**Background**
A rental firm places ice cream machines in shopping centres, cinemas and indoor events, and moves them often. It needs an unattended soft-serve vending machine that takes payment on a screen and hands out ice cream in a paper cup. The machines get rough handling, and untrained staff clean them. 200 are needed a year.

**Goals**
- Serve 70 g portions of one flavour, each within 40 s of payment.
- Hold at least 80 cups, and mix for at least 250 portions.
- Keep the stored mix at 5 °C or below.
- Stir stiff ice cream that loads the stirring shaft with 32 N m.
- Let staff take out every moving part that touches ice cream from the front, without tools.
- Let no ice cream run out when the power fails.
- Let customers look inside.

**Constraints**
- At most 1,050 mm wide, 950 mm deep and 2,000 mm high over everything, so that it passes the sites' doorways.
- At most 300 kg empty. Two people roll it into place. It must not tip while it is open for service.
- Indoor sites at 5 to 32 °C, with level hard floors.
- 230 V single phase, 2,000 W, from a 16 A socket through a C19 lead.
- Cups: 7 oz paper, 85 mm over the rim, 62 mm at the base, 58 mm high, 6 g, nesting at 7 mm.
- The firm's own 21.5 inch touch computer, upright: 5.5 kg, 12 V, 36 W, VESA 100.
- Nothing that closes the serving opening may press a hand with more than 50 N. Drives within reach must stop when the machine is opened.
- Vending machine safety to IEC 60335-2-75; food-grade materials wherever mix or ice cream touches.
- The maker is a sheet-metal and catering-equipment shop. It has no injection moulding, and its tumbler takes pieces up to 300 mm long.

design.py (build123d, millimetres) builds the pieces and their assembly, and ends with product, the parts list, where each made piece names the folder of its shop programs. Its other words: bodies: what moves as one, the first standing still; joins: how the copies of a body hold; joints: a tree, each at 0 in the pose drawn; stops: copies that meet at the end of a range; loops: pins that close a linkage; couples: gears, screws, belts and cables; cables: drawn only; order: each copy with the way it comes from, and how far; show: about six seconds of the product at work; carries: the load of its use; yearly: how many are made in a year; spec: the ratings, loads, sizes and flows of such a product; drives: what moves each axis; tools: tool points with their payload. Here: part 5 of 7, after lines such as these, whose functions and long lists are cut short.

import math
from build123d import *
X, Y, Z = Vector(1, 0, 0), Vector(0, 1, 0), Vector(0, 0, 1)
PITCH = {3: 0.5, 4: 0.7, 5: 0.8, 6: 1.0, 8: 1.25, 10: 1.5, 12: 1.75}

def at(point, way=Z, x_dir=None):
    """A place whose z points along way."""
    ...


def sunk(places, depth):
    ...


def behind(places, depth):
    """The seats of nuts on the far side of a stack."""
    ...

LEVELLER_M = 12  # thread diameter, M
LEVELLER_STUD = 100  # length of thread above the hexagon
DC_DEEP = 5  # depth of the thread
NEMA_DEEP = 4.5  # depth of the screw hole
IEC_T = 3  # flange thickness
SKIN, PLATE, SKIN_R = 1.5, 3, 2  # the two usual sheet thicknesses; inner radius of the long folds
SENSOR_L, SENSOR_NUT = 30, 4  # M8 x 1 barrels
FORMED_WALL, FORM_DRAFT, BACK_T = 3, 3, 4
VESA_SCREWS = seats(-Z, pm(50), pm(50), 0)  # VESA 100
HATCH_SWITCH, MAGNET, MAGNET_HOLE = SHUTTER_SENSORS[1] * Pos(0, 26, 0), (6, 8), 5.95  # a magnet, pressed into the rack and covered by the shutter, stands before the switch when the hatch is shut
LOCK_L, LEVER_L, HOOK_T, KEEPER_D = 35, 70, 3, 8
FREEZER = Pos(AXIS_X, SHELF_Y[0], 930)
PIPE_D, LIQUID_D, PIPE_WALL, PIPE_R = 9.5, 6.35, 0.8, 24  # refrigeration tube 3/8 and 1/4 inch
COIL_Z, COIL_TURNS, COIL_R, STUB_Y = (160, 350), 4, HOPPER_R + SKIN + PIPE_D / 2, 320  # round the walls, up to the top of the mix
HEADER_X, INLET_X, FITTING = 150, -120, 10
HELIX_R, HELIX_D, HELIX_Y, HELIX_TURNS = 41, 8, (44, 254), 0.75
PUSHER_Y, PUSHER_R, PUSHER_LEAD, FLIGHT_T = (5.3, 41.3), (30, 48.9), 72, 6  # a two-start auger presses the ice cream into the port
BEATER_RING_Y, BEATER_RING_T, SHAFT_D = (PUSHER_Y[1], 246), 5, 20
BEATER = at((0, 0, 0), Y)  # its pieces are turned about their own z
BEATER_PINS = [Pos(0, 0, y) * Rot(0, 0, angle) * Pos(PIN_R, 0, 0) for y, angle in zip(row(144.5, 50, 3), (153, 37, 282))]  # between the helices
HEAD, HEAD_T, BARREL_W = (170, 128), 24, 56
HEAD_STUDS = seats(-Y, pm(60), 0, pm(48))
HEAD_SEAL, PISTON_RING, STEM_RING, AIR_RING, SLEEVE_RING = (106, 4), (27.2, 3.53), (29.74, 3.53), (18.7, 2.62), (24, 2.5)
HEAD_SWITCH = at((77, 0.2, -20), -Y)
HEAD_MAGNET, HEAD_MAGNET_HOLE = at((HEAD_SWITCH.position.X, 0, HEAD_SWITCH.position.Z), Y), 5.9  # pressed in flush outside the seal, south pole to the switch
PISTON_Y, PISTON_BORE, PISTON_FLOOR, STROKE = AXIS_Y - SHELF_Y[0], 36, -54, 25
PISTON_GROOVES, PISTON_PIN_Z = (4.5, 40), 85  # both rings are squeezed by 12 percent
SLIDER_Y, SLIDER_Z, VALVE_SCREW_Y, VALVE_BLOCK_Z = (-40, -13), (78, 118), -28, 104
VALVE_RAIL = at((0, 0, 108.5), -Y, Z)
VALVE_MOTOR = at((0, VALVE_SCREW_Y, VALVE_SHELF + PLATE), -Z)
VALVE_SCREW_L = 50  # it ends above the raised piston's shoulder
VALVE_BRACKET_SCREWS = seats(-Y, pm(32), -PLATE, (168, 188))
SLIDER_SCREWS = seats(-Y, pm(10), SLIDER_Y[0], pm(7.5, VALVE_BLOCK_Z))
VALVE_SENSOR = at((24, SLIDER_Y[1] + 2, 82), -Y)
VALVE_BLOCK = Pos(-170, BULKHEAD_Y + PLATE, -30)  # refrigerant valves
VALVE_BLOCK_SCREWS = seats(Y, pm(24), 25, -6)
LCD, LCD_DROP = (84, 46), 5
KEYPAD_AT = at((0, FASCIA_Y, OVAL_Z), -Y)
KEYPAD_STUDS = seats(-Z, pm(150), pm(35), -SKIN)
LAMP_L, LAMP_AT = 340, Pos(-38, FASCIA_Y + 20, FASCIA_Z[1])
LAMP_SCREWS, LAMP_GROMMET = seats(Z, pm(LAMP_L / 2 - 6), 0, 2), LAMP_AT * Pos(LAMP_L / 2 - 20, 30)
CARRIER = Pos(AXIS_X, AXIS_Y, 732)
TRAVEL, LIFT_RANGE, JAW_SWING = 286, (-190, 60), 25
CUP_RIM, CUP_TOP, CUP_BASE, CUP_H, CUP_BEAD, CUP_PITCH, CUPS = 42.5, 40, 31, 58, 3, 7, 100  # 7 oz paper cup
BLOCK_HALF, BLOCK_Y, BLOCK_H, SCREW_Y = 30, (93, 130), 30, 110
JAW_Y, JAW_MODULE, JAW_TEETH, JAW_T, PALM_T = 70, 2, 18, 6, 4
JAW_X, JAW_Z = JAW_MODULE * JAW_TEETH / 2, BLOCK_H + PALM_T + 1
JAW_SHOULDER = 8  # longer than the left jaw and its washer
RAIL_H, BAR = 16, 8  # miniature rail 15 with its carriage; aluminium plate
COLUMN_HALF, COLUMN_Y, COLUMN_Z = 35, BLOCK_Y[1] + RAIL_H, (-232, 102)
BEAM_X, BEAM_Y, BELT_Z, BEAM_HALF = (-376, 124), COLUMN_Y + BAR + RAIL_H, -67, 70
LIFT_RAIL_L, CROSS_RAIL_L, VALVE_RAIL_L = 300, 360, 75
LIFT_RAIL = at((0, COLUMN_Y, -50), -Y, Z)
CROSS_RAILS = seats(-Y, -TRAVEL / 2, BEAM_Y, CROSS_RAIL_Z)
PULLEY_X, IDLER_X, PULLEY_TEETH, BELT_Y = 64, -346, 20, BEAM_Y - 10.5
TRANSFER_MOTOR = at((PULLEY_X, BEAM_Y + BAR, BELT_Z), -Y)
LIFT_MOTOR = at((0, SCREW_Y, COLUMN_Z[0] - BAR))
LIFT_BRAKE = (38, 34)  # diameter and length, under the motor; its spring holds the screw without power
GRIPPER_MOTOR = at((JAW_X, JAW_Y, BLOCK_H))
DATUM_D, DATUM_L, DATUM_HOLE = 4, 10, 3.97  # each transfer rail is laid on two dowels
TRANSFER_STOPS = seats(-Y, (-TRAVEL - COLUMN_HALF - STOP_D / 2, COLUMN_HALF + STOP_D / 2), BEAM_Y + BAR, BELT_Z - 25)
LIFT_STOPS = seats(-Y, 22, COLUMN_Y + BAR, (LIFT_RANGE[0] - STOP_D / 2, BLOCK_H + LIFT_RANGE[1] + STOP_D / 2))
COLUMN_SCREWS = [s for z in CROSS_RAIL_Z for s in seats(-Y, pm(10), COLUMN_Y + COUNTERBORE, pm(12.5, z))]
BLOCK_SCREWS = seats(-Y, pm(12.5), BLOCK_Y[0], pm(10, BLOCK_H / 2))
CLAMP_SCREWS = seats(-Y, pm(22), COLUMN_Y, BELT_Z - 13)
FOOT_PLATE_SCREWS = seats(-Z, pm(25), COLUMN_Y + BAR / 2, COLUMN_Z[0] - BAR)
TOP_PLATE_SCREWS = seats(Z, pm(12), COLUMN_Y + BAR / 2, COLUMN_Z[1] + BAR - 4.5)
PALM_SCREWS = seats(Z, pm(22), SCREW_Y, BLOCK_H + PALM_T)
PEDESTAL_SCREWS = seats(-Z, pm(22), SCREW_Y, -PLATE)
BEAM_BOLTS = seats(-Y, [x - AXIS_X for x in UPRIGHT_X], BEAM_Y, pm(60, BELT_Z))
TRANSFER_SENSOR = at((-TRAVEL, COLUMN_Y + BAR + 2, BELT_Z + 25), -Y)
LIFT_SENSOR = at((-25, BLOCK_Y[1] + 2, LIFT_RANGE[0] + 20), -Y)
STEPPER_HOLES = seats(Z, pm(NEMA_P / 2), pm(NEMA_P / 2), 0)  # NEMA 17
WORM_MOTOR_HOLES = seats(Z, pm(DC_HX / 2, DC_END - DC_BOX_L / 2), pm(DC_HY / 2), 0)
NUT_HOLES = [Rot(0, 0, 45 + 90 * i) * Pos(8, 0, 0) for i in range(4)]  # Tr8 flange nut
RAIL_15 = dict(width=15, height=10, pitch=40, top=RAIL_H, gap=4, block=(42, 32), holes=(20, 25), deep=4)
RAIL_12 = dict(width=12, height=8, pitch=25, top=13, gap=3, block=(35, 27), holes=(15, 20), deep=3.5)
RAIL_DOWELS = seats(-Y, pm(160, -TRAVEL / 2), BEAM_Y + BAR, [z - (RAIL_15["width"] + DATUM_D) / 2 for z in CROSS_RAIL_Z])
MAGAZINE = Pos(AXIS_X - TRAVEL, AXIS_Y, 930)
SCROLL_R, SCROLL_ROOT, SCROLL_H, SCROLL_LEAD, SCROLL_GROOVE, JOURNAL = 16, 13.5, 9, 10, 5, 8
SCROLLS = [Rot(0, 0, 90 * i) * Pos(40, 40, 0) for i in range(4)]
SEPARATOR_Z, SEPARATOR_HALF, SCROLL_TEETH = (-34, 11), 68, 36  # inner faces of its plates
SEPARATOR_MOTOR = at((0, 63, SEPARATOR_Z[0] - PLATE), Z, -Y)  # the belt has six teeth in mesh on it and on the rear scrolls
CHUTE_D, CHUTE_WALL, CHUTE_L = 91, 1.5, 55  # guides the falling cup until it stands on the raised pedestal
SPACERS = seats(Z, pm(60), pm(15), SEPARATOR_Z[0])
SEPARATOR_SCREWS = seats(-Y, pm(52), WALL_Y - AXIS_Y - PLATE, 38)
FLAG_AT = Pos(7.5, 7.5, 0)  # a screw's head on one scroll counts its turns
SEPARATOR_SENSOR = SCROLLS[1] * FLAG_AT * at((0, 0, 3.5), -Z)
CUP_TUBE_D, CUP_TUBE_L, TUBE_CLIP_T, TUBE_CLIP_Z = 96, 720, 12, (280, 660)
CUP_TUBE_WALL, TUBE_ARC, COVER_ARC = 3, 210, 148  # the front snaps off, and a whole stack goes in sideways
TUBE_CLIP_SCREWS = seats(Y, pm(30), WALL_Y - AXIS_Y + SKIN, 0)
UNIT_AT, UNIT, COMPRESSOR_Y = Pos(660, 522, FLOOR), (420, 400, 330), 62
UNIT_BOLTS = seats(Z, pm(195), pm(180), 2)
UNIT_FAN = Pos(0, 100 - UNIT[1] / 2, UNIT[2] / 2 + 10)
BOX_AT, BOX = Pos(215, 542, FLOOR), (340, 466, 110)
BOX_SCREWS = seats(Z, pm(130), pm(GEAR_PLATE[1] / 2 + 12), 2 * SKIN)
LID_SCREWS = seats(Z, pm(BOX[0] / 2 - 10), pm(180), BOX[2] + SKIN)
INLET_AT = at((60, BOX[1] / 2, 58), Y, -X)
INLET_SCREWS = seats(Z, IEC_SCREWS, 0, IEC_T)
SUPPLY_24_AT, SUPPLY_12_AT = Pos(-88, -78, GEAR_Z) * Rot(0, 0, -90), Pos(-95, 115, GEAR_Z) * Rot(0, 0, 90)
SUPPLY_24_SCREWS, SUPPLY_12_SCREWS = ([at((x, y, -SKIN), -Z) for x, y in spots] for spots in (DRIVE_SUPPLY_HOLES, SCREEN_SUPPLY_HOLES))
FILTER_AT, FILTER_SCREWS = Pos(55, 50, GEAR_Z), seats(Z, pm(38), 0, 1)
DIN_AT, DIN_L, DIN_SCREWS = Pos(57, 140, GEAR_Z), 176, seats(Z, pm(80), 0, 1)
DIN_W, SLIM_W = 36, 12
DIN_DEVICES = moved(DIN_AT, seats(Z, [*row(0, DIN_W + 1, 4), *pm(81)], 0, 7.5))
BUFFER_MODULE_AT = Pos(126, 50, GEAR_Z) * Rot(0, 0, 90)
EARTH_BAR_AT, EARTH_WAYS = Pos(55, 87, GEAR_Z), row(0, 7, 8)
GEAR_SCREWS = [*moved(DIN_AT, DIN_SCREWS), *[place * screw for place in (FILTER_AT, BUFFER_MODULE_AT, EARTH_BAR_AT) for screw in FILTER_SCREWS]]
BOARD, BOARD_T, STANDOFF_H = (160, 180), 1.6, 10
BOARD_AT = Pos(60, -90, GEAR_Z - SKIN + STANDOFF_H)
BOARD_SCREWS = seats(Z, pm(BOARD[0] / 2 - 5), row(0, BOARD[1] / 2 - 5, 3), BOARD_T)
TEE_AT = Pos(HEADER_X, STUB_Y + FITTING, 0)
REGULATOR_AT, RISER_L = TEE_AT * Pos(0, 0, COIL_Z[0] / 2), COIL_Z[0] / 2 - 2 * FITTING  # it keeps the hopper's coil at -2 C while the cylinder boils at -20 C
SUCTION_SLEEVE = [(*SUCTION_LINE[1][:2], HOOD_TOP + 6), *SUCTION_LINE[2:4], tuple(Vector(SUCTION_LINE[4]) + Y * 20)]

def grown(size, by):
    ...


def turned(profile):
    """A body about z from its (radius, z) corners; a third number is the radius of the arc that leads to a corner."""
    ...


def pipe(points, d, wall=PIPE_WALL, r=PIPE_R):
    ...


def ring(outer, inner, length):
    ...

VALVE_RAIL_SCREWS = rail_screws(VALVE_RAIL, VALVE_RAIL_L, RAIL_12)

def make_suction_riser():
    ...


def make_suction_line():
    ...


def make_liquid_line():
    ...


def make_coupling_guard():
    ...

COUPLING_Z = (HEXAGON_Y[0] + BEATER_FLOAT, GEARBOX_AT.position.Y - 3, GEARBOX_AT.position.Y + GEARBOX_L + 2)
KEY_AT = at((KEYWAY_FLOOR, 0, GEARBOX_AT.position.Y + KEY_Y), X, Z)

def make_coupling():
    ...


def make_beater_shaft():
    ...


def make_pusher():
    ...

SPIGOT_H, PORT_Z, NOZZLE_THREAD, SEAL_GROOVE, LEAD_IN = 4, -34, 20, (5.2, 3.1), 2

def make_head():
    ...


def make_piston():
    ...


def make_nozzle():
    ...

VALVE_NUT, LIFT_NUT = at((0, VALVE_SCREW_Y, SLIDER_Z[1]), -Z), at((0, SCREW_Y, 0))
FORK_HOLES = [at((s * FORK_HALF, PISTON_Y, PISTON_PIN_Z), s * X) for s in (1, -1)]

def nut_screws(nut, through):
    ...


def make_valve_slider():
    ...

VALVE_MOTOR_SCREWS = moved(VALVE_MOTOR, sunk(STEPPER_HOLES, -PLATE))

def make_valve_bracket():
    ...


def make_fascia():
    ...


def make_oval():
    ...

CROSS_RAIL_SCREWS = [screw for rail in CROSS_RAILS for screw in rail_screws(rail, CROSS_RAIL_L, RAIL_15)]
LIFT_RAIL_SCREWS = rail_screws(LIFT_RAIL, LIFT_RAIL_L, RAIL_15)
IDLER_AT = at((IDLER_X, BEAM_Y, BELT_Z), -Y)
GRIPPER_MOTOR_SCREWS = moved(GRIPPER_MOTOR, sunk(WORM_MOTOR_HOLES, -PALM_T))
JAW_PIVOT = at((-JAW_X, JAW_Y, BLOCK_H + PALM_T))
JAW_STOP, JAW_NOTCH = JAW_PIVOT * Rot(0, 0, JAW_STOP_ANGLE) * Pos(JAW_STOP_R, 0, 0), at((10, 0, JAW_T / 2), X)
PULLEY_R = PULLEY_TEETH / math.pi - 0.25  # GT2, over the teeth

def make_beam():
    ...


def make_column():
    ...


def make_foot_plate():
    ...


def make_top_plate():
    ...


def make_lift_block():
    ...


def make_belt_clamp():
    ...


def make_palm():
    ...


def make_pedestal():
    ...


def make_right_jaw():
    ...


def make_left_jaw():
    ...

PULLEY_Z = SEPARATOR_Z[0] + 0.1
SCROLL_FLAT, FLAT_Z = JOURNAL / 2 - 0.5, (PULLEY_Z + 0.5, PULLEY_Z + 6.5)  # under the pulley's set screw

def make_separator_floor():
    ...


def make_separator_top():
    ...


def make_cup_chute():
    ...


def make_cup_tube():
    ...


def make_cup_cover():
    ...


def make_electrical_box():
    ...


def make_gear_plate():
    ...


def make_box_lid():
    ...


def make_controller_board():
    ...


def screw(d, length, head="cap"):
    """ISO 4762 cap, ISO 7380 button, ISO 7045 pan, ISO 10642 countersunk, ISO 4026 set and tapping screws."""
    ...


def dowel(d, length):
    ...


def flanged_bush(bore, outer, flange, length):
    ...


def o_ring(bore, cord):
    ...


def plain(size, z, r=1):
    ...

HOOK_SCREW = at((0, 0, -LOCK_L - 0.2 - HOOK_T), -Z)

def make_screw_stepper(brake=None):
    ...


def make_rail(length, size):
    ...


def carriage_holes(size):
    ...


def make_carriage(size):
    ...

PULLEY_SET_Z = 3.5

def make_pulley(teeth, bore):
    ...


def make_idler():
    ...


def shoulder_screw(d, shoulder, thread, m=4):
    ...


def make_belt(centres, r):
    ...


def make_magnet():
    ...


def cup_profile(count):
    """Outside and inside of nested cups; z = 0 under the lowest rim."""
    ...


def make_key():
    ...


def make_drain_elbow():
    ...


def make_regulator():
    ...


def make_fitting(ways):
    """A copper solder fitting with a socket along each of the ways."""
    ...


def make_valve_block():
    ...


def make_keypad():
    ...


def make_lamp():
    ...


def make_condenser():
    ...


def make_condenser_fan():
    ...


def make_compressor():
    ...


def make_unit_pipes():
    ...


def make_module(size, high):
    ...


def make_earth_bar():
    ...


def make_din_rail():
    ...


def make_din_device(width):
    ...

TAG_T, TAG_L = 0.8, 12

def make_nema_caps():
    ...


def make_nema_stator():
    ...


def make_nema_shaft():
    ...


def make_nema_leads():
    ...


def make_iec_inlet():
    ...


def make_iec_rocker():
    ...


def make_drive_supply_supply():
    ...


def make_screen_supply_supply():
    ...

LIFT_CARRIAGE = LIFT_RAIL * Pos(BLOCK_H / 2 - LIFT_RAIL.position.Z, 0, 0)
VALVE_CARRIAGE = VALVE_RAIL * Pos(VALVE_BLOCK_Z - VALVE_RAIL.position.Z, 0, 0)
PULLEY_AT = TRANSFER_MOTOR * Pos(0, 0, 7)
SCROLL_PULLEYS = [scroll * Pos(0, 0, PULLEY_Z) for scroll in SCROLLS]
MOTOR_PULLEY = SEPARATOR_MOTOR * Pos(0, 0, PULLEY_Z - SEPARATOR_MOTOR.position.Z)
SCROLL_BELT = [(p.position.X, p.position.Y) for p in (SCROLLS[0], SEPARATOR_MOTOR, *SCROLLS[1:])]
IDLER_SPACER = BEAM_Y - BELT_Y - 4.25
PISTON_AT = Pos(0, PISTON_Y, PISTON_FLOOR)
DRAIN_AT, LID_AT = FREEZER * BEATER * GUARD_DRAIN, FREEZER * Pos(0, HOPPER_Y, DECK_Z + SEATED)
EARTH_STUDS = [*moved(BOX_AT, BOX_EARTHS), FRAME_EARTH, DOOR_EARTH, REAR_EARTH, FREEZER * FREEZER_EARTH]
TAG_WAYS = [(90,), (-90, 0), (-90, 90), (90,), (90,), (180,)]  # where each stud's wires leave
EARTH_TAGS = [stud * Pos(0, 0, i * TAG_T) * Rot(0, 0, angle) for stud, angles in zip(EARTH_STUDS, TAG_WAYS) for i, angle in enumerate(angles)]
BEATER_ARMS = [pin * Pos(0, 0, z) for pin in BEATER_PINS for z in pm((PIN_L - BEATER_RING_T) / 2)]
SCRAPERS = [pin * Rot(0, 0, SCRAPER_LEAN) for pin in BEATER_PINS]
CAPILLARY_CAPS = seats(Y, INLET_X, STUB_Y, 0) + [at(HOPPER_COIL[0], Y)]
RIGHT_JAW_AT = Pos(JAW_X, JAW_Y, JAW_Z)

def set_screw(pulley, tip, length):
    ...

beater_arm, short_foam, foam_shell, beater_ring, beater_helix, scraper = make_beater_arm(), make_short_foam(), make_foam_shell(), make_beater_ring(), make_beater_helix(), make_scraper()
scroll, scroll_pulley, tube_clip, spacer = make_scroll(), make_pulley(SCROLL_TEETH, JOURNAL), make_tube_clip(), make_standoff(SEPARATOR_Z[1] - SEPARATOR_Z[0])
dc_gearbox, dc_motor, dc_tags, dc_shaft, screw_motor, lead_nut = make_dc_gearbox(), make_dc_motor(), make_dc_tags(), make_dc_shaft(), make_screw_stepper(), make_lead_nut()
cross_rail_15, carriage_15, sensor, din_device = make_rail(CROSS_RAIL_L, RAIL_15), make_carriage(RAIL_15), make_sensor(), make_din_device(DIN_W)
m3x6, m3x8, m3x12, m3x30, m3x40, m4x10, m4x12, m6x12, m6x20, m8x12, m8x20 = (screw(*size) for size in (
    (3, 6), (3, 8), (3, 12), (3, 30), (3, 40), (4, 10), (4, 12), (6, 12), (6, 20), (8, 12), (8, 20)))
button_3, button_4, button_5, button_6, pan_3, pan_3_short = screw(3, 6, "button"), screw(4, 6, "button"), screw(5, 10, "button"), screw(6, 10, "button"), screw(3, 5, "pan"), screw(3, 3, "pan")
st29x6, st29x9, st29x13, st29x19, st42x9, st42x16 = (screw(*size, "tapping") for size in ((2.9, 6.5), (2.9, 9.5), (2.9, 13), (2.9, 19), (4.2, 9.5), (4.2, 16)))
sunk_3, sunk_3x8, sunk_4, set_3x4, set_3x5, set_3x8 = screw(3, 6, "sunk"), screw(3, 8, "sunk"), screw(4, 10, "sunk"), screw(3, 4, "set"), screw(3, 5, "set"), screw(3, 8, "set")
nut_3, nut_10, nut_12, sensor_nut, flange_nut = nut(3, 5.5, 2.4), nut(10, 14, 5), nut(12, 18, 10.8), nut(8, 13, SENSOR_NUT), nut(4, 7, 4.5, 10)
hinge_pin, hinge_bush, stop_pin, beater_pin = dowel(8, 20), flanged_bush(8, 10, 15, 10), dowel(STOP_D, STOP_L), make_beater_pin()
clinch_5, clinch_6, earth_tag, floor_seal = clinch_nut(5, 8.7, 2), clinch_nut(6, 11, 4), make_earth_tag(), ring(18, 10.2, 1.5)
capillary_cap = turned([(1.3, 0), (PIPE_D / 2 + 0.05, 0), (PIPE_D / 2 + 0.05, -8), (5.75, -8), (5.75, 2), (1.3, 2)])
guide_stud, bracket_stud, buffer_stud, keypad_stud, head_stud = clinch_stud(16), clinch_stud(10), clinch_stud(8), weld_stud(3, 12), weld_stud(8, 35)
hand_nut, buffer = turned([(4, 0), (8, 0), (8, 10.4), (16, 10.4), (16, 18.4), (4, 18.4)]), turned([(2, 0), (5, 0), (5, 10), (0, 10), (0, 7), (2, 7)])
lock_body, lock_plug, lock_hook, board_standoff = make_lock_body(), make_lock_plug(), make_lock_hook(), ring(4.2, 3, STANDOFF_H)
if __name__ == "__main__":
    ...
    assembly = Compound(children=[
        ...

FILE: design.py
        FREEZER * BEATER * make_coupling_guard(),  # Coupling guard-1
        DRAIN_AT * make_drain_elbow(),  # Drain elbow-1
        FREEZER * BEATER * make_coupling(),  # Coupling-1
        FREEZER * BEATER * KEY_AT * make_key(),  # Key-1
        FREEZER * BEATER * Pos(0, 0, COUPLING_Z[2] + 1) * ring(32, 8.4, 3),  # Coupling washer-1
        FREEZER * BEATER * Pos(0, 0, COUPLING_Z[2] + 4) * m8x20,  # Coupling screw-1
        FREEZER * BEATER * make_beater_shaft(),  # Beater shaft-1
        *[FREEZER * BEATER * Pos(0, 0, y) * beater_ring for y in BEATER_RING_Y],  # Beater ring
        *[FREEZER * BEATER * Pos(0, 0, HELIX_Y[0]) * Rot(0, 0, a) * beater_helix for a in (0, 180)],  # Beater helix
        *[FREEZER * BEATER * place * beater_pin for place in BEATER_PINS],  # Beater pin
        *[FREEZER * BEATER * place * beater_arm for place in BEATER_ARMS],  # Beater arm
        FREEZER * BEATER * Pos(0, 0, PUSHER_Y[0]) * Rot(0, 0, 60) * make_pusher(),  # Pusher-1
        *[FREEZER * BEATER * place * scraper for place in SCRAPERS],  # Scraper
        # Head and draw valve
        FREEZER * make_head(),  # Head-1
        FREEZER * BEATER * Pos(0, 0, HEAD_SEAL[1] / 2 - SEAL_GROOVE[1]) * o_ring(*HEAD_SEAL),  # Head seal-1
        FREEZER * BEATER * Pos(0, 0, SPIGOT_H) * flanged_bush(12, 14, 24, 12),  # Head bush-1
        FREEZER * HEAD_MAGNET * Pos(0, 0, -MAGNET[1]) * make_magnet(),  # Head magnet-1
        *[FREEZER * place * hand_nut for place in sunk(HEAD_STUDS, -HEAD_T)],  # Hand nut
        FREEZER * Pos(0, PISTON_Y, -HEAD[1] / 2) * make_nozzle(),  # Nozzle-1
        FREEZER * PISTON_AT * make_piston(),  # Piston-1
        FREEZER * PISTON_AT * Pos(0, 0, PISTON_GROOVES[0]) * o_ring(*PISTON_RING),  # Piston ring-1
        FREEZER * PISTON_AT * Pos(0, 0, PISTON_GROOVES[1]) * o_ring(*STEM_RING),  # Stem ring-1
        FREEZER * FORK_HOLES[0] * turned([(0, -40), (3, -40), (3, 0), (6, 0), (6, 10), (12, 10), (12, 15), (0, 15)]),  # Thumb screw-1
        FREEZER * make_valve_slider(),  # Valve slider-1
        FREEZER * VALVE_RAIL * make_rail(VALVE_RAIL_L, RAIL_12),  # Valve rail-1
        FREEZER * VALVE_CARRIAGE * make_carriage(RAIL_12),  # Valve carriage-1
        *[FREEZER * place * m3x8 for place in VALVE_RAIL_SCREWS],  # Valve rail screw
        *[FREEZER * place * m3x30 for place in SLIDER_SCREWS],  # Slider screw
        FREEZER * make_valve_bracket(),  # Valve bracket-1

        *[FREEZER * place * button_3 for place in VALVE_BRACKET_SCREWS],  # Valve bracket screw
        FREEZER * VALVE_MOTOR * screw_motor,  # Valve motor-1
        FREEZER * VALVE_MOTOR * Pos(0, 0, -40) * dowel(8, VALVE_SCREW_L + 40),  # Valve lead screw-1
        FREEZER * VALVE_NUT * lead_nut,  # Valve nut-1
        *[FREEZER * place * sunk_3 for place in VALVE_MOTOR_SCREWS],  # Valve motor screw
        *[FREEZER * place * m3x40 for place in nut_screws(VALVE_NUT, SLIDER_Z[1] - SLIDER_Z[0])],  # Valve nut screw
        FREEZER * VALVE_SENSOR * sensor,  # Valve sensor-1
        FREEZER * HEAD_SWITCH * sensor,  # Head switch-1
        *[FREEZER * place * sensor_nut for place in sunk([VALVE_SENSOR], -VALVE_SENSOR.position.Y) + behind([HEAD_SWITCH], PLATE - 0.2)],  # Freezer sensor nut
        FREEZER * make_fascia(),  # Fascia-1
        FREEZER * KEYPAD_AT * make_oval(),  # Oval-1
        FREEZER * KEYPAD_AT * make_keypad(),  # Keypad-1
        FREEZER * KEYPAD_AT * Pos(0, -LCD_DROP) * plain(grown(LCD, -0.3), (-8, 0), 2),  # Keypad display-1
        *[FREEZER * KEYPAD_AT * place * keypad_stud for place in KEYPAD_STUDS],  # Keypad stud
        *[FREEZER * KEYPAD_AT * place * nut_3 for place in sunk(KEYPAD_STUDS, -8.1)],  # Keypad nut
        FREEZER * LAMP_AT * make_lamp(),  # Lamp-1
        *[FREEZER * LAMP_AT * place * st29x6 for place in LAMP_SCREWS],  # Lamp screw
        # Refrigeration
        UNIT_AT * make_condenser(),  # Condenser-1
        UNIT_AT * UNIT_FAN * BEATER * make_condenser_fan(),  # Condenser fan-1
        UNIT_AT * make_compressor(),  # Compressor-1
        UNIT_AT * make_unit_pipes(),  # Unit pipes-1
        *[UNIT_AT * place * m6x12 for place in behind(UNIT_BOLTS, 2 + PLATE)],  # Unit bolt
        *[UNIT_AT * place * clinch_6 for place in UNIT_BOLTS],  # Unit nut
        FREEZER * VALVE_BLOCK * make_valve_block(),  # Refrigerant valves-1
        *[FREEZER * VALVE_BLOCK * place * m3x30 for place in VALVE_BLOCK_SCREWS],  # Refrigerant valve screw
        FREEZER * TEE_AT * make_fitting((Y, -Y, Z)),  # Tee-1
        *[FREEZER * place * Pos(0, 0, FITTING) * make_suction_riser() for place in (TEE_AT, REGULATOR_AT)],  # Suction riser
        FREEZER * REGULATOR_AT * make_regulator(),  # Pressure regulator-1
        FREEZER * TEE_AT * Pos(0, 0, COIL_Z[0]) * make_fitting((-Y, -Z)),  # Elbow-1
        *[FREEZER * place * capillary_cap for place in CAPILLARY_CAPS],  # Capillary cap
        Pos() * make_suction_line(),  # Suction line-1
        Pos() * pipe(SUCTION_SLEEVE, PIPE_D + 18, 8.9),  # Suction sleeve-1
        Pos() * make_liquid_line(),  # Liquid line-1
        # Transfer
        CARRIER * make_beam(),  # Beam-1
        *[CARRIER * place * m6x20 for place in BEAM_BOLTS],  # Beam bolt
        *[CARRIER * place * cross_rail_15 for place in CROSS_RAILS],  # Transfer rail
        *[CARRIER * place * Pos(TRAVEL / 2, 0, 0) * carriage_15 for place in CROSS_RAILS],  # Transfer carriage
        *[CARRIER * place * m3x12 for place in CROSS_RAIL_SCREWS],  # Transfer rail screw
        *[CARRIER * place * stop_pin for place in TRANSFER_STOPS],  # Transfer stop
        *[CARRIER * place * dowel(DATUM_D, DATUM_L) for place in RAIL_DOWELS],  # Rail dowel
        CARRIER * TRANSFER_MOTOR * make_nema_caps(),  # Transfer motor-1
        CARRIER * TRANSFER_MOTOR * make_nema_stator(),  # Transfer stator-1
        CARRIER * TRANSFER_MOTOR * make_nema_leads(),  # Transfer leads-1
        CARRIER * TRANSFER_MOTOR * Rot(0, 0, -90) * make_nema_shaft(),  # Transfer motor shaft-1
        *[CARRIER * TRANSFER_MOTOR * place * m3x12 for place in sunk(STEPPER_HOLES, -BAR)],  # Transfer motor screw
        CARRIER * PULLEY_AT * make_pulley(PULLEY_TEETH, 5),  # Transfer pulley-1
        CARRIER * set_screw(PULLEY_AT, 2, 5) * set_3x5,  # Transfer set screw-1
        CARRIER * IDLER_AT * ring(8, 5.1, IDLER_SPACER - 0.1),  # Idler spacer-1
        CARRIER * IDLER_AT * Pos(0, 0, IDLER_SPACER) * make_idler(),  # Idler-1
        CARRIER * IDLER_AT * shoulder_screw(5, 15, 7),  # Idler screw-1
        CARRIER * at((0, BELT_Y, BELT_Z), -Y) * make_belt([(IDLER_X, 0), (PULLEY_X, 0)], PULLEY_R),  # Transfer belt-1
        CARRIER * make_belt_clamp(),  # Belt clamp-1
        *[CARRIER * place * st29x19 for place in CLAMP_SCREWS],  # Clamp screw
        CARRIER * TRANSFER_SENSOR * sensor,  # Transfer sensor-1
        CARRIER * sunk([TRANSFER_SENSOR], RAIL_H - 2)[0] * sensor_nut,  # Transfer sensor nut-1
        # Lift
        CARRIER * make_column(),  # Column-1
        *[CARRIER * place * m3x8 for place in COLUMN_SCREWS],  # Column screw
        CARRIER * LIFT_RAIL * make_rail(LIFT_RAIL_L, RAIL_15),  # Lift rail-1
        CARRIER * LIFT_CARRIAGE * carriage_15,  # Lift carriage-1
        *[CARRIER * place * m3x12 for place in LIFT_RAIL_SCREWS],  # Lift rail screw
        *[CARRIER * place * stop_pin for place in LIFT_STOPS],  # Lift stop
        CARRIER * make_foot_plate(),  # Foot plate-1
        *[CARRIER * place * screw(4, 16) for place in FOOT_PLATE_SCREWS],  # Foot plate screw
        CARRIER * make_top_plate(),  # Top plate-1
        *[CARRIER * place * m4x12 for place in TOP_PLATE_SCREWS],  # Top plate screw
        CARRIER * Pos(0, SCREW_Y, COLUMN_Z[1] + BAR) * flanged_bush(8, 10, 15, 7.5),  # Top bush-1
        CARRIER * LIFT_MOTOR * make_screw_stepper(LIFT_BRAKE),  # Lift motor-1
        CARRIER * LIFT_MOTOR * Pos(0, 0, -40) * dowel(8, 390),  # Lift lead screw-1
        CARRIER * LIFT_NUT * lead_nut,  # Lift nut-1
        *[CARRIER * LIFT_MOTOR * place * m3x12 for place in sunk(STEPPER_HOLES, -BAR)],  # Lift motor screw
        CARRIER * make_lift_block(),  # Lift block-1
        *[CARRIER * place * m3x30 for place in nut_screws(LIFT_NUT, BLOCK_H)],  # Lift nut screw
        *[CARRIER * place * m3x40 for place in BLOCK_SCREWS],  # Block screw
        CARRIER * LIFT_SENSOR * sensor,  # Lift sensor-1
        CARRIER * sunk([LIFT_SENSOR], RAIL_H - 2)[0] * sensor_nut,  # Lift sensor nut-1
        # Gripper
        CARRIER * make_palm(),  # Palm-1
        CARRIER * make_pedestal(),  # Pedestal-1
        *[CARRIER * place * m4x10 for place in PALM_SCREWS + PEDESTAL_SCREWS],  # Arm screw
        CARRIER * GRIPPER_MOTOR * dc_gearbox,  # Gripper gearbox-1
        CARRIER * GRIPPER_MOTOR * dc_motor,  # Gripper motor-1
        CARRIER * GRIPPER_MOTOR * dc_tags,  # Gripper motor tags-1
        CARRIER * GRIPPER_MOTOR * dc_shaft,  # Gripper motor shaft-1
        *[CARRIER * place * sunk_3x8 for place in GRIPPER_MOTOR_SCREWS],  # Gripper motor screw
        CARRIER * RIGHT_JAW_AT * make_right_jaw(),  # Right jaw-1
        CARRIER * RIGHT_JAW_AT * JAW_NOTCH * Pos(0, 0, 0.5) * set_3x8,  # Jaw set screw-1
        CARRIER * JAW_STOP * screw(4, 5),  # Jaw stop-1
        CARRIER * Pos(-JAW_X, JAW_Y, JAW_Z) * make_left_jaw(),  # Left jaw-1
        CARRIER * JAW_PIVOT * ring(12, 6.2, 1),  # Jaw washer-1
        CARRIER * JAW_PIVOT * shoulder_screw(6, JAW_SHOULDER, PALM_T),  # Jaw screw-1
        CARRIER * Pos(0, 0, CUP_H - CUP_BEAD) * turned(cup_profile(1)),  # Cup-1
        # Cup magazine
        MAGAZINE * make_separator_floor(),  # Separator floor-1
        MAGAZINE * make_separator_top(),  # Separator top-1
        *[MAGAZINE * place * spacer for place in SPACERS],  # Spacer
        *[MAGAZINE * place * m4x10 for place in behind(SPACERS, PLATE) + sunk(SPACERS, SEPARATOR_Z[0] - SEPARATOR_Z[1] - PLATE)],  # Spacer screw
        *[MAGAZINE * place * st42x9 for place in SEPARATOR_SCREWS],  # Separator screw
        *[MAGAZINE * place * scroll for place in SCROLLS],  # Scroll
        *[MAGAZINE * place * scroll_pulley for place in SCROLL_PULLEYS],  # Scroll pulley
        *[MAGAZINE * set_screw(place, SCROLL_FLAT, 4) * set_3x4 for place in SCROLL_PULLEYS],  # Scroll set screw
        MAGAZINE * SCROLLS[1] * FLAG_AT * st29x9,  # Counting screw-1
        MAGAZINE * SEPARATOR_MOTOR * dc_gearbox,  # Separator gearbox-1
        MAGAZINE * SEPARATOR_MOTOR * dc_motor,  # Separator motor-1
        MAGAZINE * SEPARATOR_MOTOR * dc_tags,  # Separator motor tags-1
        MAGAZINE * SEPARATOR_MOTOR * dc_shaft,  # Separator motor shaft-1
        *[MAGAZINE * SEPARATOR_MOTOR * place * m3x6 for place in sunk(WORM_MOTOR_HOLES, -PLATE)],  # Separator motor screw
        MAGAZINE * MOTOR_PULLEY * make_pulley(SCROLL_TEETH, 6),  # Separator pulley-1
        MAGAZINE * set_screw(MOTOR_PULLEY, 2.5, 5) * set_3x5,  # Separator set screw-1
        MAGAZINE * Pos(0, 0, PULLEY_Z + 11.5) * make_belt(SCROLL_BELT, SCROLL_TEETH / math.pi - 0.25),  # Separator belt-1
        MAGAZINE * SEPARATOR_SENSOR * sensor,  # Separator sensor-1
        MAGAZINE * behind([SEPARATOR_SENSOR], SEPARATOR_Z[1] + PLATE - SEPARATOR_SENSOR.position.Z)[0] * sensor_nut,  # Separator sensor nut-1
        MAGAZINE * Pos(0, 0, SEPARATOR_Z[0] - PLATE - CHUTE_L) * make_cup_chute(),  # Cup chute-1
        MAGAZINE * Pos(0, 0, SEPARATOR_Z[1] + PLATE) * Rot(0, 0, 90 - TUBE_ARC / 2) * make_cup_tube(),  # Cup tube-1
        MAGAZINE * Pos(0, 0, SEPARATOR_Z[1] + PLATE) * Rot(0, 0, -90 - COVER_ARC / 2) * make_cup_cover(),  # Cup cover-1
        *[MAGAZINE * Pos(0, 0, z) * tube_clip for z in TUBE_CLIP_Z],  # Tube clip
        *[MAGAZINE * Pos(0, 0, z) * place * st42x16 for z in TUBE_CLIP_Z for place in TUBE_CLIP_SCREWS],  # Tube clip screw
        MAGAZINE * turned(cup_profile(CUPS)),  # Cup stack-1
        # Electrical box
        BOX_AT * make_electrical_box(),  # Electrical box-1
        BOX_AT * make_gear_plate(),  # Gear plate-1
        BOX_AT * make_box_lid(),  # Box lid-1
        *[BOX_AT * place * button_5 for place in BOX_SCREWS],  # Box screw
        *[BOX_AT * place * clinch_5 for place in behind(BOX_SCREWS, 2 * SKIN + PLATE)],  # Box nut
        *[BOX_AT * place * st42x9 for place in LID_SCREWS],  # Lid screw
        BOX_AT * INLET_AT * make_iec_inlet(),  # Mains inlet-1
        BOX_AT * INLET_AT * make_iec_rocker(),  # Mains switch-1
        *[BOX_AT * INLET_AT * place * screw(3, 10, "sunk") for place in sunk(INLET_SCREWS, -0.16)],  # Inlet screw
        *[BOX_AT * INLET_AT * place * nut_3 for place in behind(INLET_SCREWS, IEC_T + SKIN)],  # Inlet nut
        BOX_AT * SUPPLY_24_AT * make_drive_supply_supply(),  # Drive supply-1
        *[BOX_AT * SUPPLY_24_AT * place * screw(4, 5, "button") for place in SUPPLY_24_SCREWS],  # Drive supply screw
        BOX_AT * SUPPLY_12_AT * make_screen_supply_supply(),  # Screen supply-1
        *[BOX_AT * SUPPLY_12_AT * place * pan_3_short for place in SUPPLY_12_SCREWS],  # Screen supply screw
        BOX_AT * FILTER_AT * make_module((62, 50), 30),  # Mains filter-1
        BOX_AT * BUFFER_MODULE_AT * make_module((64, 40), 36),  # Buffer module-1
        BOX_AT * EARTH_BAR_AT * make_earth_bar(),  # Earth bar-1
        BOX_AT * DIN_AT * make_din_rail(),  # DIN rail-1
        *[BOX_AT * place * st42x9 for place in GEAR_SCREWS],  # Gear screw
        BOX_AT * DIN_DEVICES[3] * din_device,  # Breaker-1
        *[BOX_AT * place * din_device for place in DIN_DEVICES[1:3]],  # Contactor
        BOX_AT * DIN_DEVICES[0] * din_device,  # Stop relay-1
        BOX_AT * DIN_DEVICES[4] * make_din_device(SLIM_W),  # Screen fuse-1
        BOX_AT * DIN_DEVICES[5] * make_din_device(SLIM_W),  # Current transducer-1
        *[place * Pos(0, 0, -t) * bracket_stud for place, t in zip(EARTH_STUDS, (SKIN, SKIN, PLATE, SKIN, SKIN, PLATE))],  # Earth stud
        *[place * earth_tag for place in EARTH_TAGS],  # Earth tag
        *[place * Pos(0, 0, len(ways) * TAG_T) * flange_nut for place, ways in zip(EARTH_STUDS, TAG_WAYS)],  # Earth nut
        BOX_AT * BOARD_AT * make_controller_board(),  # Controller board-1
        *[BOX_AT * BOARD_AT * place * board_standoff for place in sunk(BOARD_SCREWS, BOARD_T + STANDOFF_H)],  # Board standoff
        *[BOX_AT * BOARD_AT * place * pan_3 for place in BOARD_SCREWS],  # Board screw
    ])


# ---- The product
def made(material, finish, **more):
    return {"material": material, "finish": finish, **more}


def unit(name, material, finish, grams, **more):
    return {"bought": name, "material": material, "finish": finish, "grams": grams, **more}


def thread(place, d, length, male=False, pitch=None):
    """A thread that runs from a place down its z."""
    return {"male": male, "d": d, "pitch": pitch or PITCH[d], "from": tuple(place.position), "to": tuple(sunk([place], length)[0].position)}


def threads(places, d, length):
    return [thread(place, d, length) for place in places]


def stud(d, length, steel="steel"):
    return unit(f"weld stud M{d} x {length}, ISO 13918 PT, {steel}", "stainless steel 304" if steel == "A2" else "mild steel S235", "steel", round(d * d * length * 0.006, 1), threads=[thread(Pos(0, 0, length), d, length - 1, True)])


def bush(size, grams=1):
    return unit(f"flanged plastic bush {size}", "acetal (POM)", "ivory plastic", grams)


def barrel(name):
    return unit(f"{name}, M8 x 1 barrel, 24 V", "brass", "nickel", 12, threads=[thread(Pos(), 8, SENSOR_L, True, 1)])


def worm_gear_motor(piece, rating):
    name = f"worm gear motor 24 V {rating}, 46 x 32, shaft 6 mm"
    return {f"{piece} gearbox": unit(name, "zinc alloy", "zinc alloy", 95, threads=threads(WORM_MOTOR_HOLES, 3, DC_DEEP)), f"{piece} motor": unit(name, "nickel steel", "nickel", 52),
            f"{piece} motor tags": unit(name, "brass", "brass", 0.22), f"{piece} motor shaft": unit(name, "steel", "steel", 8.6)}


def screw_stepper(piece, lead, length, brake="", grams=364):
    name = f"lead screw stepper motor 17 x 48, Tr8 x {lead}, {length} long, 24 V 2 A{brake}"
    return {f"{piece} motor": unit(name, "laminated steel", "black paint", grams, threads=threads(STEPPER_HOLES, 3, 4.5)),
            f"{piece} lead screw": unit(name, "stainless steel 304", "steel", round(0.33 * (length + 40))),
            f"{piece} nut": unit(name, "brass C360", "brass", 13, threads=threads(NUT_HOLES, 3, 3.5))}


def ball_rail(piece, size, length, grams):
    name = f"profile rail and carriage miniature {size['width']}, standard, {length} long"
    return {f"{piece} rail": unit(name, "bearing steel", "ground steel", grams[0]), f"{piece} carriage": unit(name, "bearing steel", "ground steel", grams[1], threads=threads(carriage_holes(size), 3, size["deep"]))}


def pulley(teeth, bore):
    return unit(f"timing pulley GT2, {teeth} teeth, 6 mm belt, bore {bore}", "aluminium 6061", "aluminium", round(0.3 * teeth), threads=[thread(at((8, 0, PULLEY_SET_Z), X), 3, 8 - bore / 2)])


STEEL, STAINLESS, ALUMINIUM, ACETAL, GALVANISED = "steel DC01", "stainless steel 304", "aluminium 6061-T6", "acetal (POM)", "galvanised steel DX51D"
BLUE, WHITE, RED = "#8fc6de paint", "white paint", "#d8321f plastic"
MADE = {
    **dict.fromkeys(("Left side", "Right side", "Roof", "Rear panel", "Door panel", "Door strip"), made(STEEL, BLUE)),
    **dict.fromkeys(("Base pan", "Shelf", "Magazine wall", "Chamber wall", "Air hood", "Door rib", "Door tie", "Strip back", "Hatch frame"), made(STEEL, WHITE)),
    **dict.fromkeys(("Front post", "Rear post", "Centre post", "Side rail", "Cross rail", "Head rail", "Liner rail", "Upright", "Frame sleeve", "Castor pad", "Foot pad", "Hinge plate", "Hinge boss", "Stay lug"), made("mild steel S235", WHITE)),
    **dict.fromkeys(("Screen back", "Drive plate", "Lock hook", "Door stay"), made("mild steel S235", "zinc steel")),
    **dict.fromkeys(("Liner", "Shutter bracket", "Front plate", "Bulkhead", "Cylinder", "Cylinder end", "Jacket", "Jacket ring", "Jacket spiral", "Feed socket", "Pillar", "Hopper wall", "Hopper floor", "Deck", "Side cover",
                     "Coupling", "Coupling guard", "Beater shaft", "Beater ring", "Beater helix", "Beater pin", "Beater arm", "Head guard", "Cup chute", "Valve bracket", "Palm", "Pedestal", "Right jaw", "Separator floor", "Separator top"), made(STAINLESS, "stainless steel")),
    "Fascia": made(STAINLESS, "#2b2722 paint"),
    **dict.fromkeys(("Inlet pipe", "Outlet pipe", "Hopper coil", "Suction riser", "Suction line", "Liquid line"), made("copper", "copper")),
    **dict.fromkeys(("Beam", "Column", "Foot plate", "Top plate", "Lift block", "Valve slider"), made(ALUMINIUM, "aluminium")),
    **dict.fromkeys(("Piston", "Air tube", "Air sleeve", "Scraper", "Pusher", "Scroll", "Pane clip", "Tube clip", "Rack"), made(ACETAL, "white plastic")),
    "Head": made(ACETAL, "white plastic", threads=[thread(at((0, PISTON_Y, -HEAD[1] / 2), -Z), NOZZLE_THREAD, 10, pitch=1.5)]),
    "Nozzle": made(ACETAL, "white plastic", threads=[thread(Pos(0, 0, 9), NOZZLE_THREAD, 6.5, True, 1.5)]),
    "Left jaw": made(ACETAL, "black plastic"),
    **dict.fromkeys(("Window bezel", "Hatch bezel", "Screen housing"), made("ABS", RED)),
    **dict.fromkeys(("Hopper lid", "Lid liner"), made("PP", "white plastic")), "Drip tray": made("HDPE", "white plastic"),
    **dict.fromkeys(("Long foam", "Rear foam", "Short foam", "Floor foam", "Lid foam", "Air seal"), made("foam", "dark grey plastic")),
    **dict.fromkeys(("Electrical box", "Gear plate", "Box lid"), made(GALVANISED, "zinc steel")),
    "Pane gasket": made("rubber EPDM", "black rubber"), "Shutter edge": made("rubber EPDM", "black rubber"), "Shutter": made("acrylic", "#e8a81c plastic"), "Shutter guide": made("HDPE", "white plastic"),
    "Pinion": made("brass C360", "brass"), "Oval": made("acrylic", "white plastic"), "Cup tube": made("acrylic", "clear"), "Cup cover": made("acrylic", "clear"), "Belt clamp": made("PA12", "black plastic"), "Controller board": made("FR4", "green"),
}
STANDARD = {  # set screws, shoulder screws and the screws of drives, rails and hinges go in with threadlocker
    "ISO4762 M3x6": ("Shutter motor screw", "Separator motor screw"), "ISO4762 M3x8": ("Valve rail screw", "Column screw"),
    "ISO4762 M3x12": ("Transfer rail screw", "Transfer motor screw", "Lift rail screw", "Lift motor screw"), "ISO4762 M3x30": ("Slider screw", "Lift nut screw", "Refrigerant valve screw"), "ISO4762 M3x40": ("Valve nut screw", "Block screw"),
    "ISO4762 M4x5": ("Jaw stop",), "ISO4762 M4x10": ("Arm screw", "Spacer screw"), "ISO4762 M4x12": ("Top plate screw",), "ISO4762 M4x16": ("Foot plate screw",),
    "ISO4762 M6x20": ("Hinge bolt", "Beam bolt"), "ISO4762 M8x12": ("Castor bolt",), "ISO4762 M6x12": ("Unit bolt",), "ISO4762 M8x20": ("Pillar screw", "Gearbox screw", "Coupling screw"),
    "ISO7380 M4x5": ("Drive supply screw",), "ISO7380 M3x6": ("Cover screw", "Fascia screw", "Valve bracket screw"), "ISO7380 M4x6": ("Screen screw",), "ISO7380 M5x10": ("Box screw",), "ISO7380 M6x10": ("Freezer screw",),
    "ISO7045 M3x3": ("Screen supply screw",), "ISO7045 M3x5": ("Board screw",), "ISO10642 M3x10": ("Inlet screw",), "ISO10642 M3x6": ("Valve motor screw",), "ISO10642 M3x8": ("Gripper motor screw",), "ISO10642 M4x10": ("Display screw",),
    "ISO4026 M3x4": ("Scroll set screw",), "ISO4026 M3x5": ("Pinion set screw", "Transfer set screw", "Separator set screw"), "ISO4026 M3x8": ("Jaw set screw",),
    "TAPPING 2.9x6.5": ("Lamp screw",), "TAPPING 2.9x9.5": ("Hatch screw", "Counting screw"), "TAPPING 2.9x13": ("Rack screw",), "TAPPING 2.9x19": ("Window screw", "Clamp screw"),
    "TAPPING 4.2x9.5": ("Liner screw", "Deck screw", "Separator screw", "Lid screw", "Gear screw"), "TAPPING 4.2x16": ("Rear screw", "Tube clip screw"),
    "ISO4032 M3": ("Keypad nut", "Inlet nut"), "ISO4032 M12": ("Foot nut",), "CLINCH M5": ("Box nut",), "CLINCH M6": ("Unit nut",), "DIN466 M8": ("Hand nut",),
    "ISO4035 M8x1": ("Cup sensor nut", "Door switch nut", "Shutter sensor nut", "Freezer sensor nut", "Transfer sensor nut", "Lift sensor nut", "Separator sensor nut"),
    "MAGNET 6x8": ("Hatch magnet", "Head magnet"), "ISO2338 4x10": ("Rail dowel",), "ISO2338 8x20": ("Hinge pin",), "ISO2338 8x30": ("Transfer stop", "Lift stop"), "STANDOFF M3x10": ("Board standoff",),
    "STUD M4x8": ("Buffer stud",), "STUD M4x10": ("Bracket stud", "Guard stud"), "STUD M4x16": ("Guide stud",),
}
CASTOR, LOCK = "swivel castor with brake, 80 x 30 nylon, plate 100 x 85, 120 kg", "locking L-handle 19 x 35, quarter turn, lever 70, keyed alike"
COMPUTER, KEYPAD = "21.5 inch open-frame touch computer with 4G and RS485, 12 V 36 W", "freezer keypad with 7 keys and display, 5 V, RS485"
GEAR_MOTOR, CONDENSING = "worm gearbox 050, 7.5:1, with single-phase motor 230 V 0.75 kW 1400 rpm and its thermal cut-out", "refrigeration condensing unit R134a, 230 V 750 W, with fan motor, thermal cut-out and pressure switches"
STEPPER, INLET = "NEMA stepper motor 17, 42 x 48, D shaft 5, 0.55 N m", "IEC appliance inlet C20 with two-pole breaker switch, 250 V 16 A, screwed"
LEVELLER = "levelling foot M12 x 100, base 80, 500 kg"
HARD_STAINLESS = "stainless steel 420, hardened"  # clinch parts for stainless sheet
FLANGE_NUT = unit("serrated flange nut M4", "mild steel S235", "zinc steel", 1.2, threads=[thread(Pos(0, 0, 4.5), 4, 4.5)])
BOUGHT = {
    "Castor plate": unit(CASTOR, "zinc steel", "zinc steel", 295), "Castor fork": unit(CASTOR, "zinc steel", "zinc steel", 306),
    "Castor wheel": unit(CASTOR, "PA6", "white plastic", 101), "Castor pedal": unit(CASTOR, "zinc steel", "black lacquer", 51),
    "Foot stud": unit(LEVELLER, "zinc steel", "zinc steel", 112, threads=[thread(Pos(0, 0, LEVELLER_STUD), LEVELLER_M, LEVELLER_STUD, True)]), "Foot base": unit(LEVELLER, "PA6", "black plastic", 30),
    "Stay screw": unit("shoulder screw 8 x 6, M6", "steel C45", "black steel", 9, threads=[thread(Pos(), 6, 9, True)]),
    "Grommet": unit("rubber grommet 30 x 24 x 1.5", "rubber", "black rubber", 4), "Plate grommet": unit("rubber grommet 30 x 24 x 3", "rubber", "black rubber", 4),
    "Hose grommet": unit("rubber grommet 13 x 8.5 x 1.5", "rubber", "black rubber", 0.6), "Seam grommet": unit("rubber grommet 16 x 12 x 3", "rubber", "black rubber", 1), "Small grommet": unit("rubber grommet 8 x 5 x 1.5", "rubber", "black rubber", 0.3),
    "Loom clip": unit("self-adhesive cable clip 20, on a stem", "PA6", "black plastic", 1.2), "Loop clip": unit("self-adhesive cable clip 20, low", "PA6", "black plastic", 1),
    "Cup sensor": barrel("through-beam light barrier, sender or receiver"), "Shutter sensor": barrel("photoelectric sensor with background suppression"),
    "Door switch": barrel("inductive safety switch, range 4 mm"), "Head switch": barrel("Hall proximity switch, on at 20 mT"), "Hatch switch": barrel("magnetic safety switch, two channels"),
    "Service switch": unit("panel key switch 22 mm, 2 positions, spring return, 1 NO, 24 V", "zinc", "chrome", 45, threads=[thread(Pos(0, 0, -SKIN), 22, 18, True, 1)]),
    "Service switch nut": unit("panel nut M22 x 1", "PA6", "black plastic", 1, threads=[thread(Pos(0, 0, 5), 22, 5, pitch=1)]),
    **dict.fromkeys(("Valve sensor", "Transfer sensor", "Lift sensor", "Separator sensor"), barrel("inductive proximity sensor for all metals, range 6 mm")),
    "Lock keeper": unit("plain weld pin 8 x 12, ISO 13918 UT, steel", "mild steel S235", "steel", 5), "Tray pin": unit("plain weld pin 8 x 20, ISO 13918 UT, A2", "stainless steel 304", "steel", 8),
    "Guard nut": FLANGE_NUT, "Keypad stud": stud(3, 12, "A2"), "Head stud": stud(8, 35, "A2"),
    "Freezer nut": {"bought": "CLINCH M6", "material": HARD_STAINLESS}, "Earth stud": {"bought": "STUD M4x10", "material": HARD_STAINLESS},
    "Stud nut": FLANGE_NUT, "Earth nut": FLANGE_NUT, "Earth tag": unit("crimp ring terminal M4, uninsulated, 1.5-2.5 mm2", "copper, tinned", "tin", 0.7),
    "Buffer": unit("rubber bump stop 10 x 10 with M4 bush", "rubber", "black rubber", 2, threads=[thread(Pos(0, 0, 7), 4, 6)]),
    "Hinge bush": bush("8 x 10 x 10"), "Head bush": bush("12 x 14 x 12"), "Top bush": bush("8 x 10 x 7.5"), "Rear bush": bush("20 x 23 x 21.5", 3.5),
    "Door gasket": unit("self-adhesive hollow EPDM sponge seal 8 x 7, 30 N a metre at 2 mm", "foam", "black rubber", 45), "Pane": unit("tempered glass 618 x 204 x 5", "glass", "clear", 1570),
    "Touch computer": unit(COMPUTER, "glass and steel", "black plastic", 5200, threads=threads(sunk(VESA_SCREWS, BACK_T), 4, 8)), "Touch screen": unit(COMPUTER, "liquid-crystal panel", "#5a4658 plastic", 300),
    "Lock body": unit(LOCK, "zinc", "chrome", 34, threads=[thread(Pos(), 19, LOCK_L, True, 1)]), "Lock plug": unit(LOCK, "zinc", "chrome", 110, threads=[thread(HOOK_SCREW, 4, 10)]),
    "Lock nut": unit("panel nut M19 x 1", "mild steel S235", "zinc steel", 3, threads=[thread(Pos(0, 0, 3), 19, 3, pitch=1)]),
    "Hook screw": unit("flange screw M4 x 8", "mild steel S235", "zinc steel", 2, threads=[thread(Pos(), 4, 8, True)]),
    **worm_gear_motor("Shutter", "60 rpm, 0.28 N m"), **worm_gear_motor("Gripper", "10 rpm, 1 N m"), **worm_gear_motor("Separator", "30 rpm, 0.5 N m"),
    **screw_stepper("Valve", 2, VALVE_SCREW_L), **screw_stepper("Lift", 8, 350, ", with spring brake 0.4 N m, 24 V 6 W", 514),
    **ball_rail("Valve", RAIL_12, VALVE_RAIL_L, (49, 34)), **ball_rail("Transfer", RAIL_15, CROSS_RAIL_L, (382, 59)), **ball_rail("Lift", RAIL_15, LIFT_RAIL_L, (318, 59)),
    "Transfer motor": unit(STEPPER, "die-cast aluminium", "aluminium", 53.2, threads=threads(STEPPER_HOLES, 3, NEMA_DEEP)), "Transfer stator": unit(STEPPER, "laminated steel", "black paint", 312.6),
    "Transfer motor shaft": unit(STEPPER, "stainless steel 303", "ground steel", 4.1), "Transfer leads": unit(STEPPER, "copper wire in pvc", "red plastic", 0.23),
    "Transfer pulley": pulley(PULLEY_TEETH, 5), "Scroll pulley": pulley(SCROLL_TEETH, JOURNAL), "Separator pulley": pulley(SCROLL_TEETH, 6),
    "Idler": unit("idler pulley for GT2, 20 teeth, on ball bearings, bore 5", "aluminium 6061", "aluminium", 6), "Idler spacer": unit("spacer sleeve 5 x 8 x 6", "aluminium 6061", "aluminium", 0.5),
    "Idler screw": unit("shoulder screw 5 x 15, M4", "stainless steel 303", "steel", 4, threads=[thread(Pos(), 4, 7, True)]),
    "Jaw screw": unit(f"shoulder screw 6 x {JAW_SHOULDER}, M4", "stainless steel 303", "steel", 4, threads=[thread(Pos(), 4, PALM_T, True)]), "Jaw washer": unit("PTFE washer 6.2 x 12 x 1", "PTFE", "white plastic", 0.2),
    "Transfer belt": unit("timing belt round-tooth 2 mm, 6 wide, endless, 860 long", "rubber", "black rubber", 7, flexible=True),
    "Separator belt": unit("timing belt round-tooth 2 mm, 6 wide, endless, 404 long", "rubber", "black rubber", 3, flexible=True),
    "Spacer": unit("hexagon standoff M4 x 45", "stainless steel 303", "steel", 12, threads=threads([at((0, 0, 45)), at((0, 0, 0), -Z)], 4, 10)),
    "Drain elbow": unit("push-in swivel elbow M6 for 8 mm tube", "stainless steel 316", "steel", 14, threads=[thread(Pos(), 6, 4.5, True)]),
    "Pressure regulator": unit("evaporator pressure regulator, solder ends 3/8 inch, set to 1.7 bar", "brass", "brass", 150),
    "Suction sleeve": unit("foam pipe insulation 10 x 9, slit and self-sealing", "foam", "black rubber", 30), "Foam shell": unit("foam pipe half shell 114 x 13, cut and notched", "foam", "dark grey plastic", 25),
    "Float switch": unit("float switch M10, food grade, 24 V", "PP", "white plastic", 14, threads=[thread(Pos(), 10, 14, True)]), "Float nut": unit("thin nut M10, PP", "PP", "white plastic", 1, threads=[thread(Pos(0, 0, 5), 10, 5)]),

    "Float seal": unit("sealing washer 10.2 x 18 x 1.5, food silicone", "silicone", "red rubber", 0.3), "Air sleeve ring": unit("O-ring 24 x 2.5, food silicone", "silicone", "red rubber", 0.5),
    "Thermistor": unit("surface thermistor NTC 10k", "aluminium 6061", "aluminium", 2),
    "Mix probe": unit("immersion thermistor NTC 10k, 6 x 120, stem M10, food grade", "stainless steel 316", "steel", 30, threads=[thread(Pos(), 10, 14, True)]),
    "Stem ring": unit("O-ring 29.74 x 3.53, food silicone", "silicone", "red rubber", 1.2),
    "Air tube ring": unit("O-ring 18.7 x 2.62, food silicone", "silicone", "red rubber", 0.4), "Piston ring": unit("O-ring 27.2 x 3.53, food silicone", "silicone", "red rubber", 1.1), "Head seal": unit("O-ring 106 x 4, food silicone", "silicone", "red rubber", 5),
    "Shaft seal": unit("axial face seal for a 20 mm freezer shaft, food-grade FKM", "rubber FKM", "black rubber", 9),
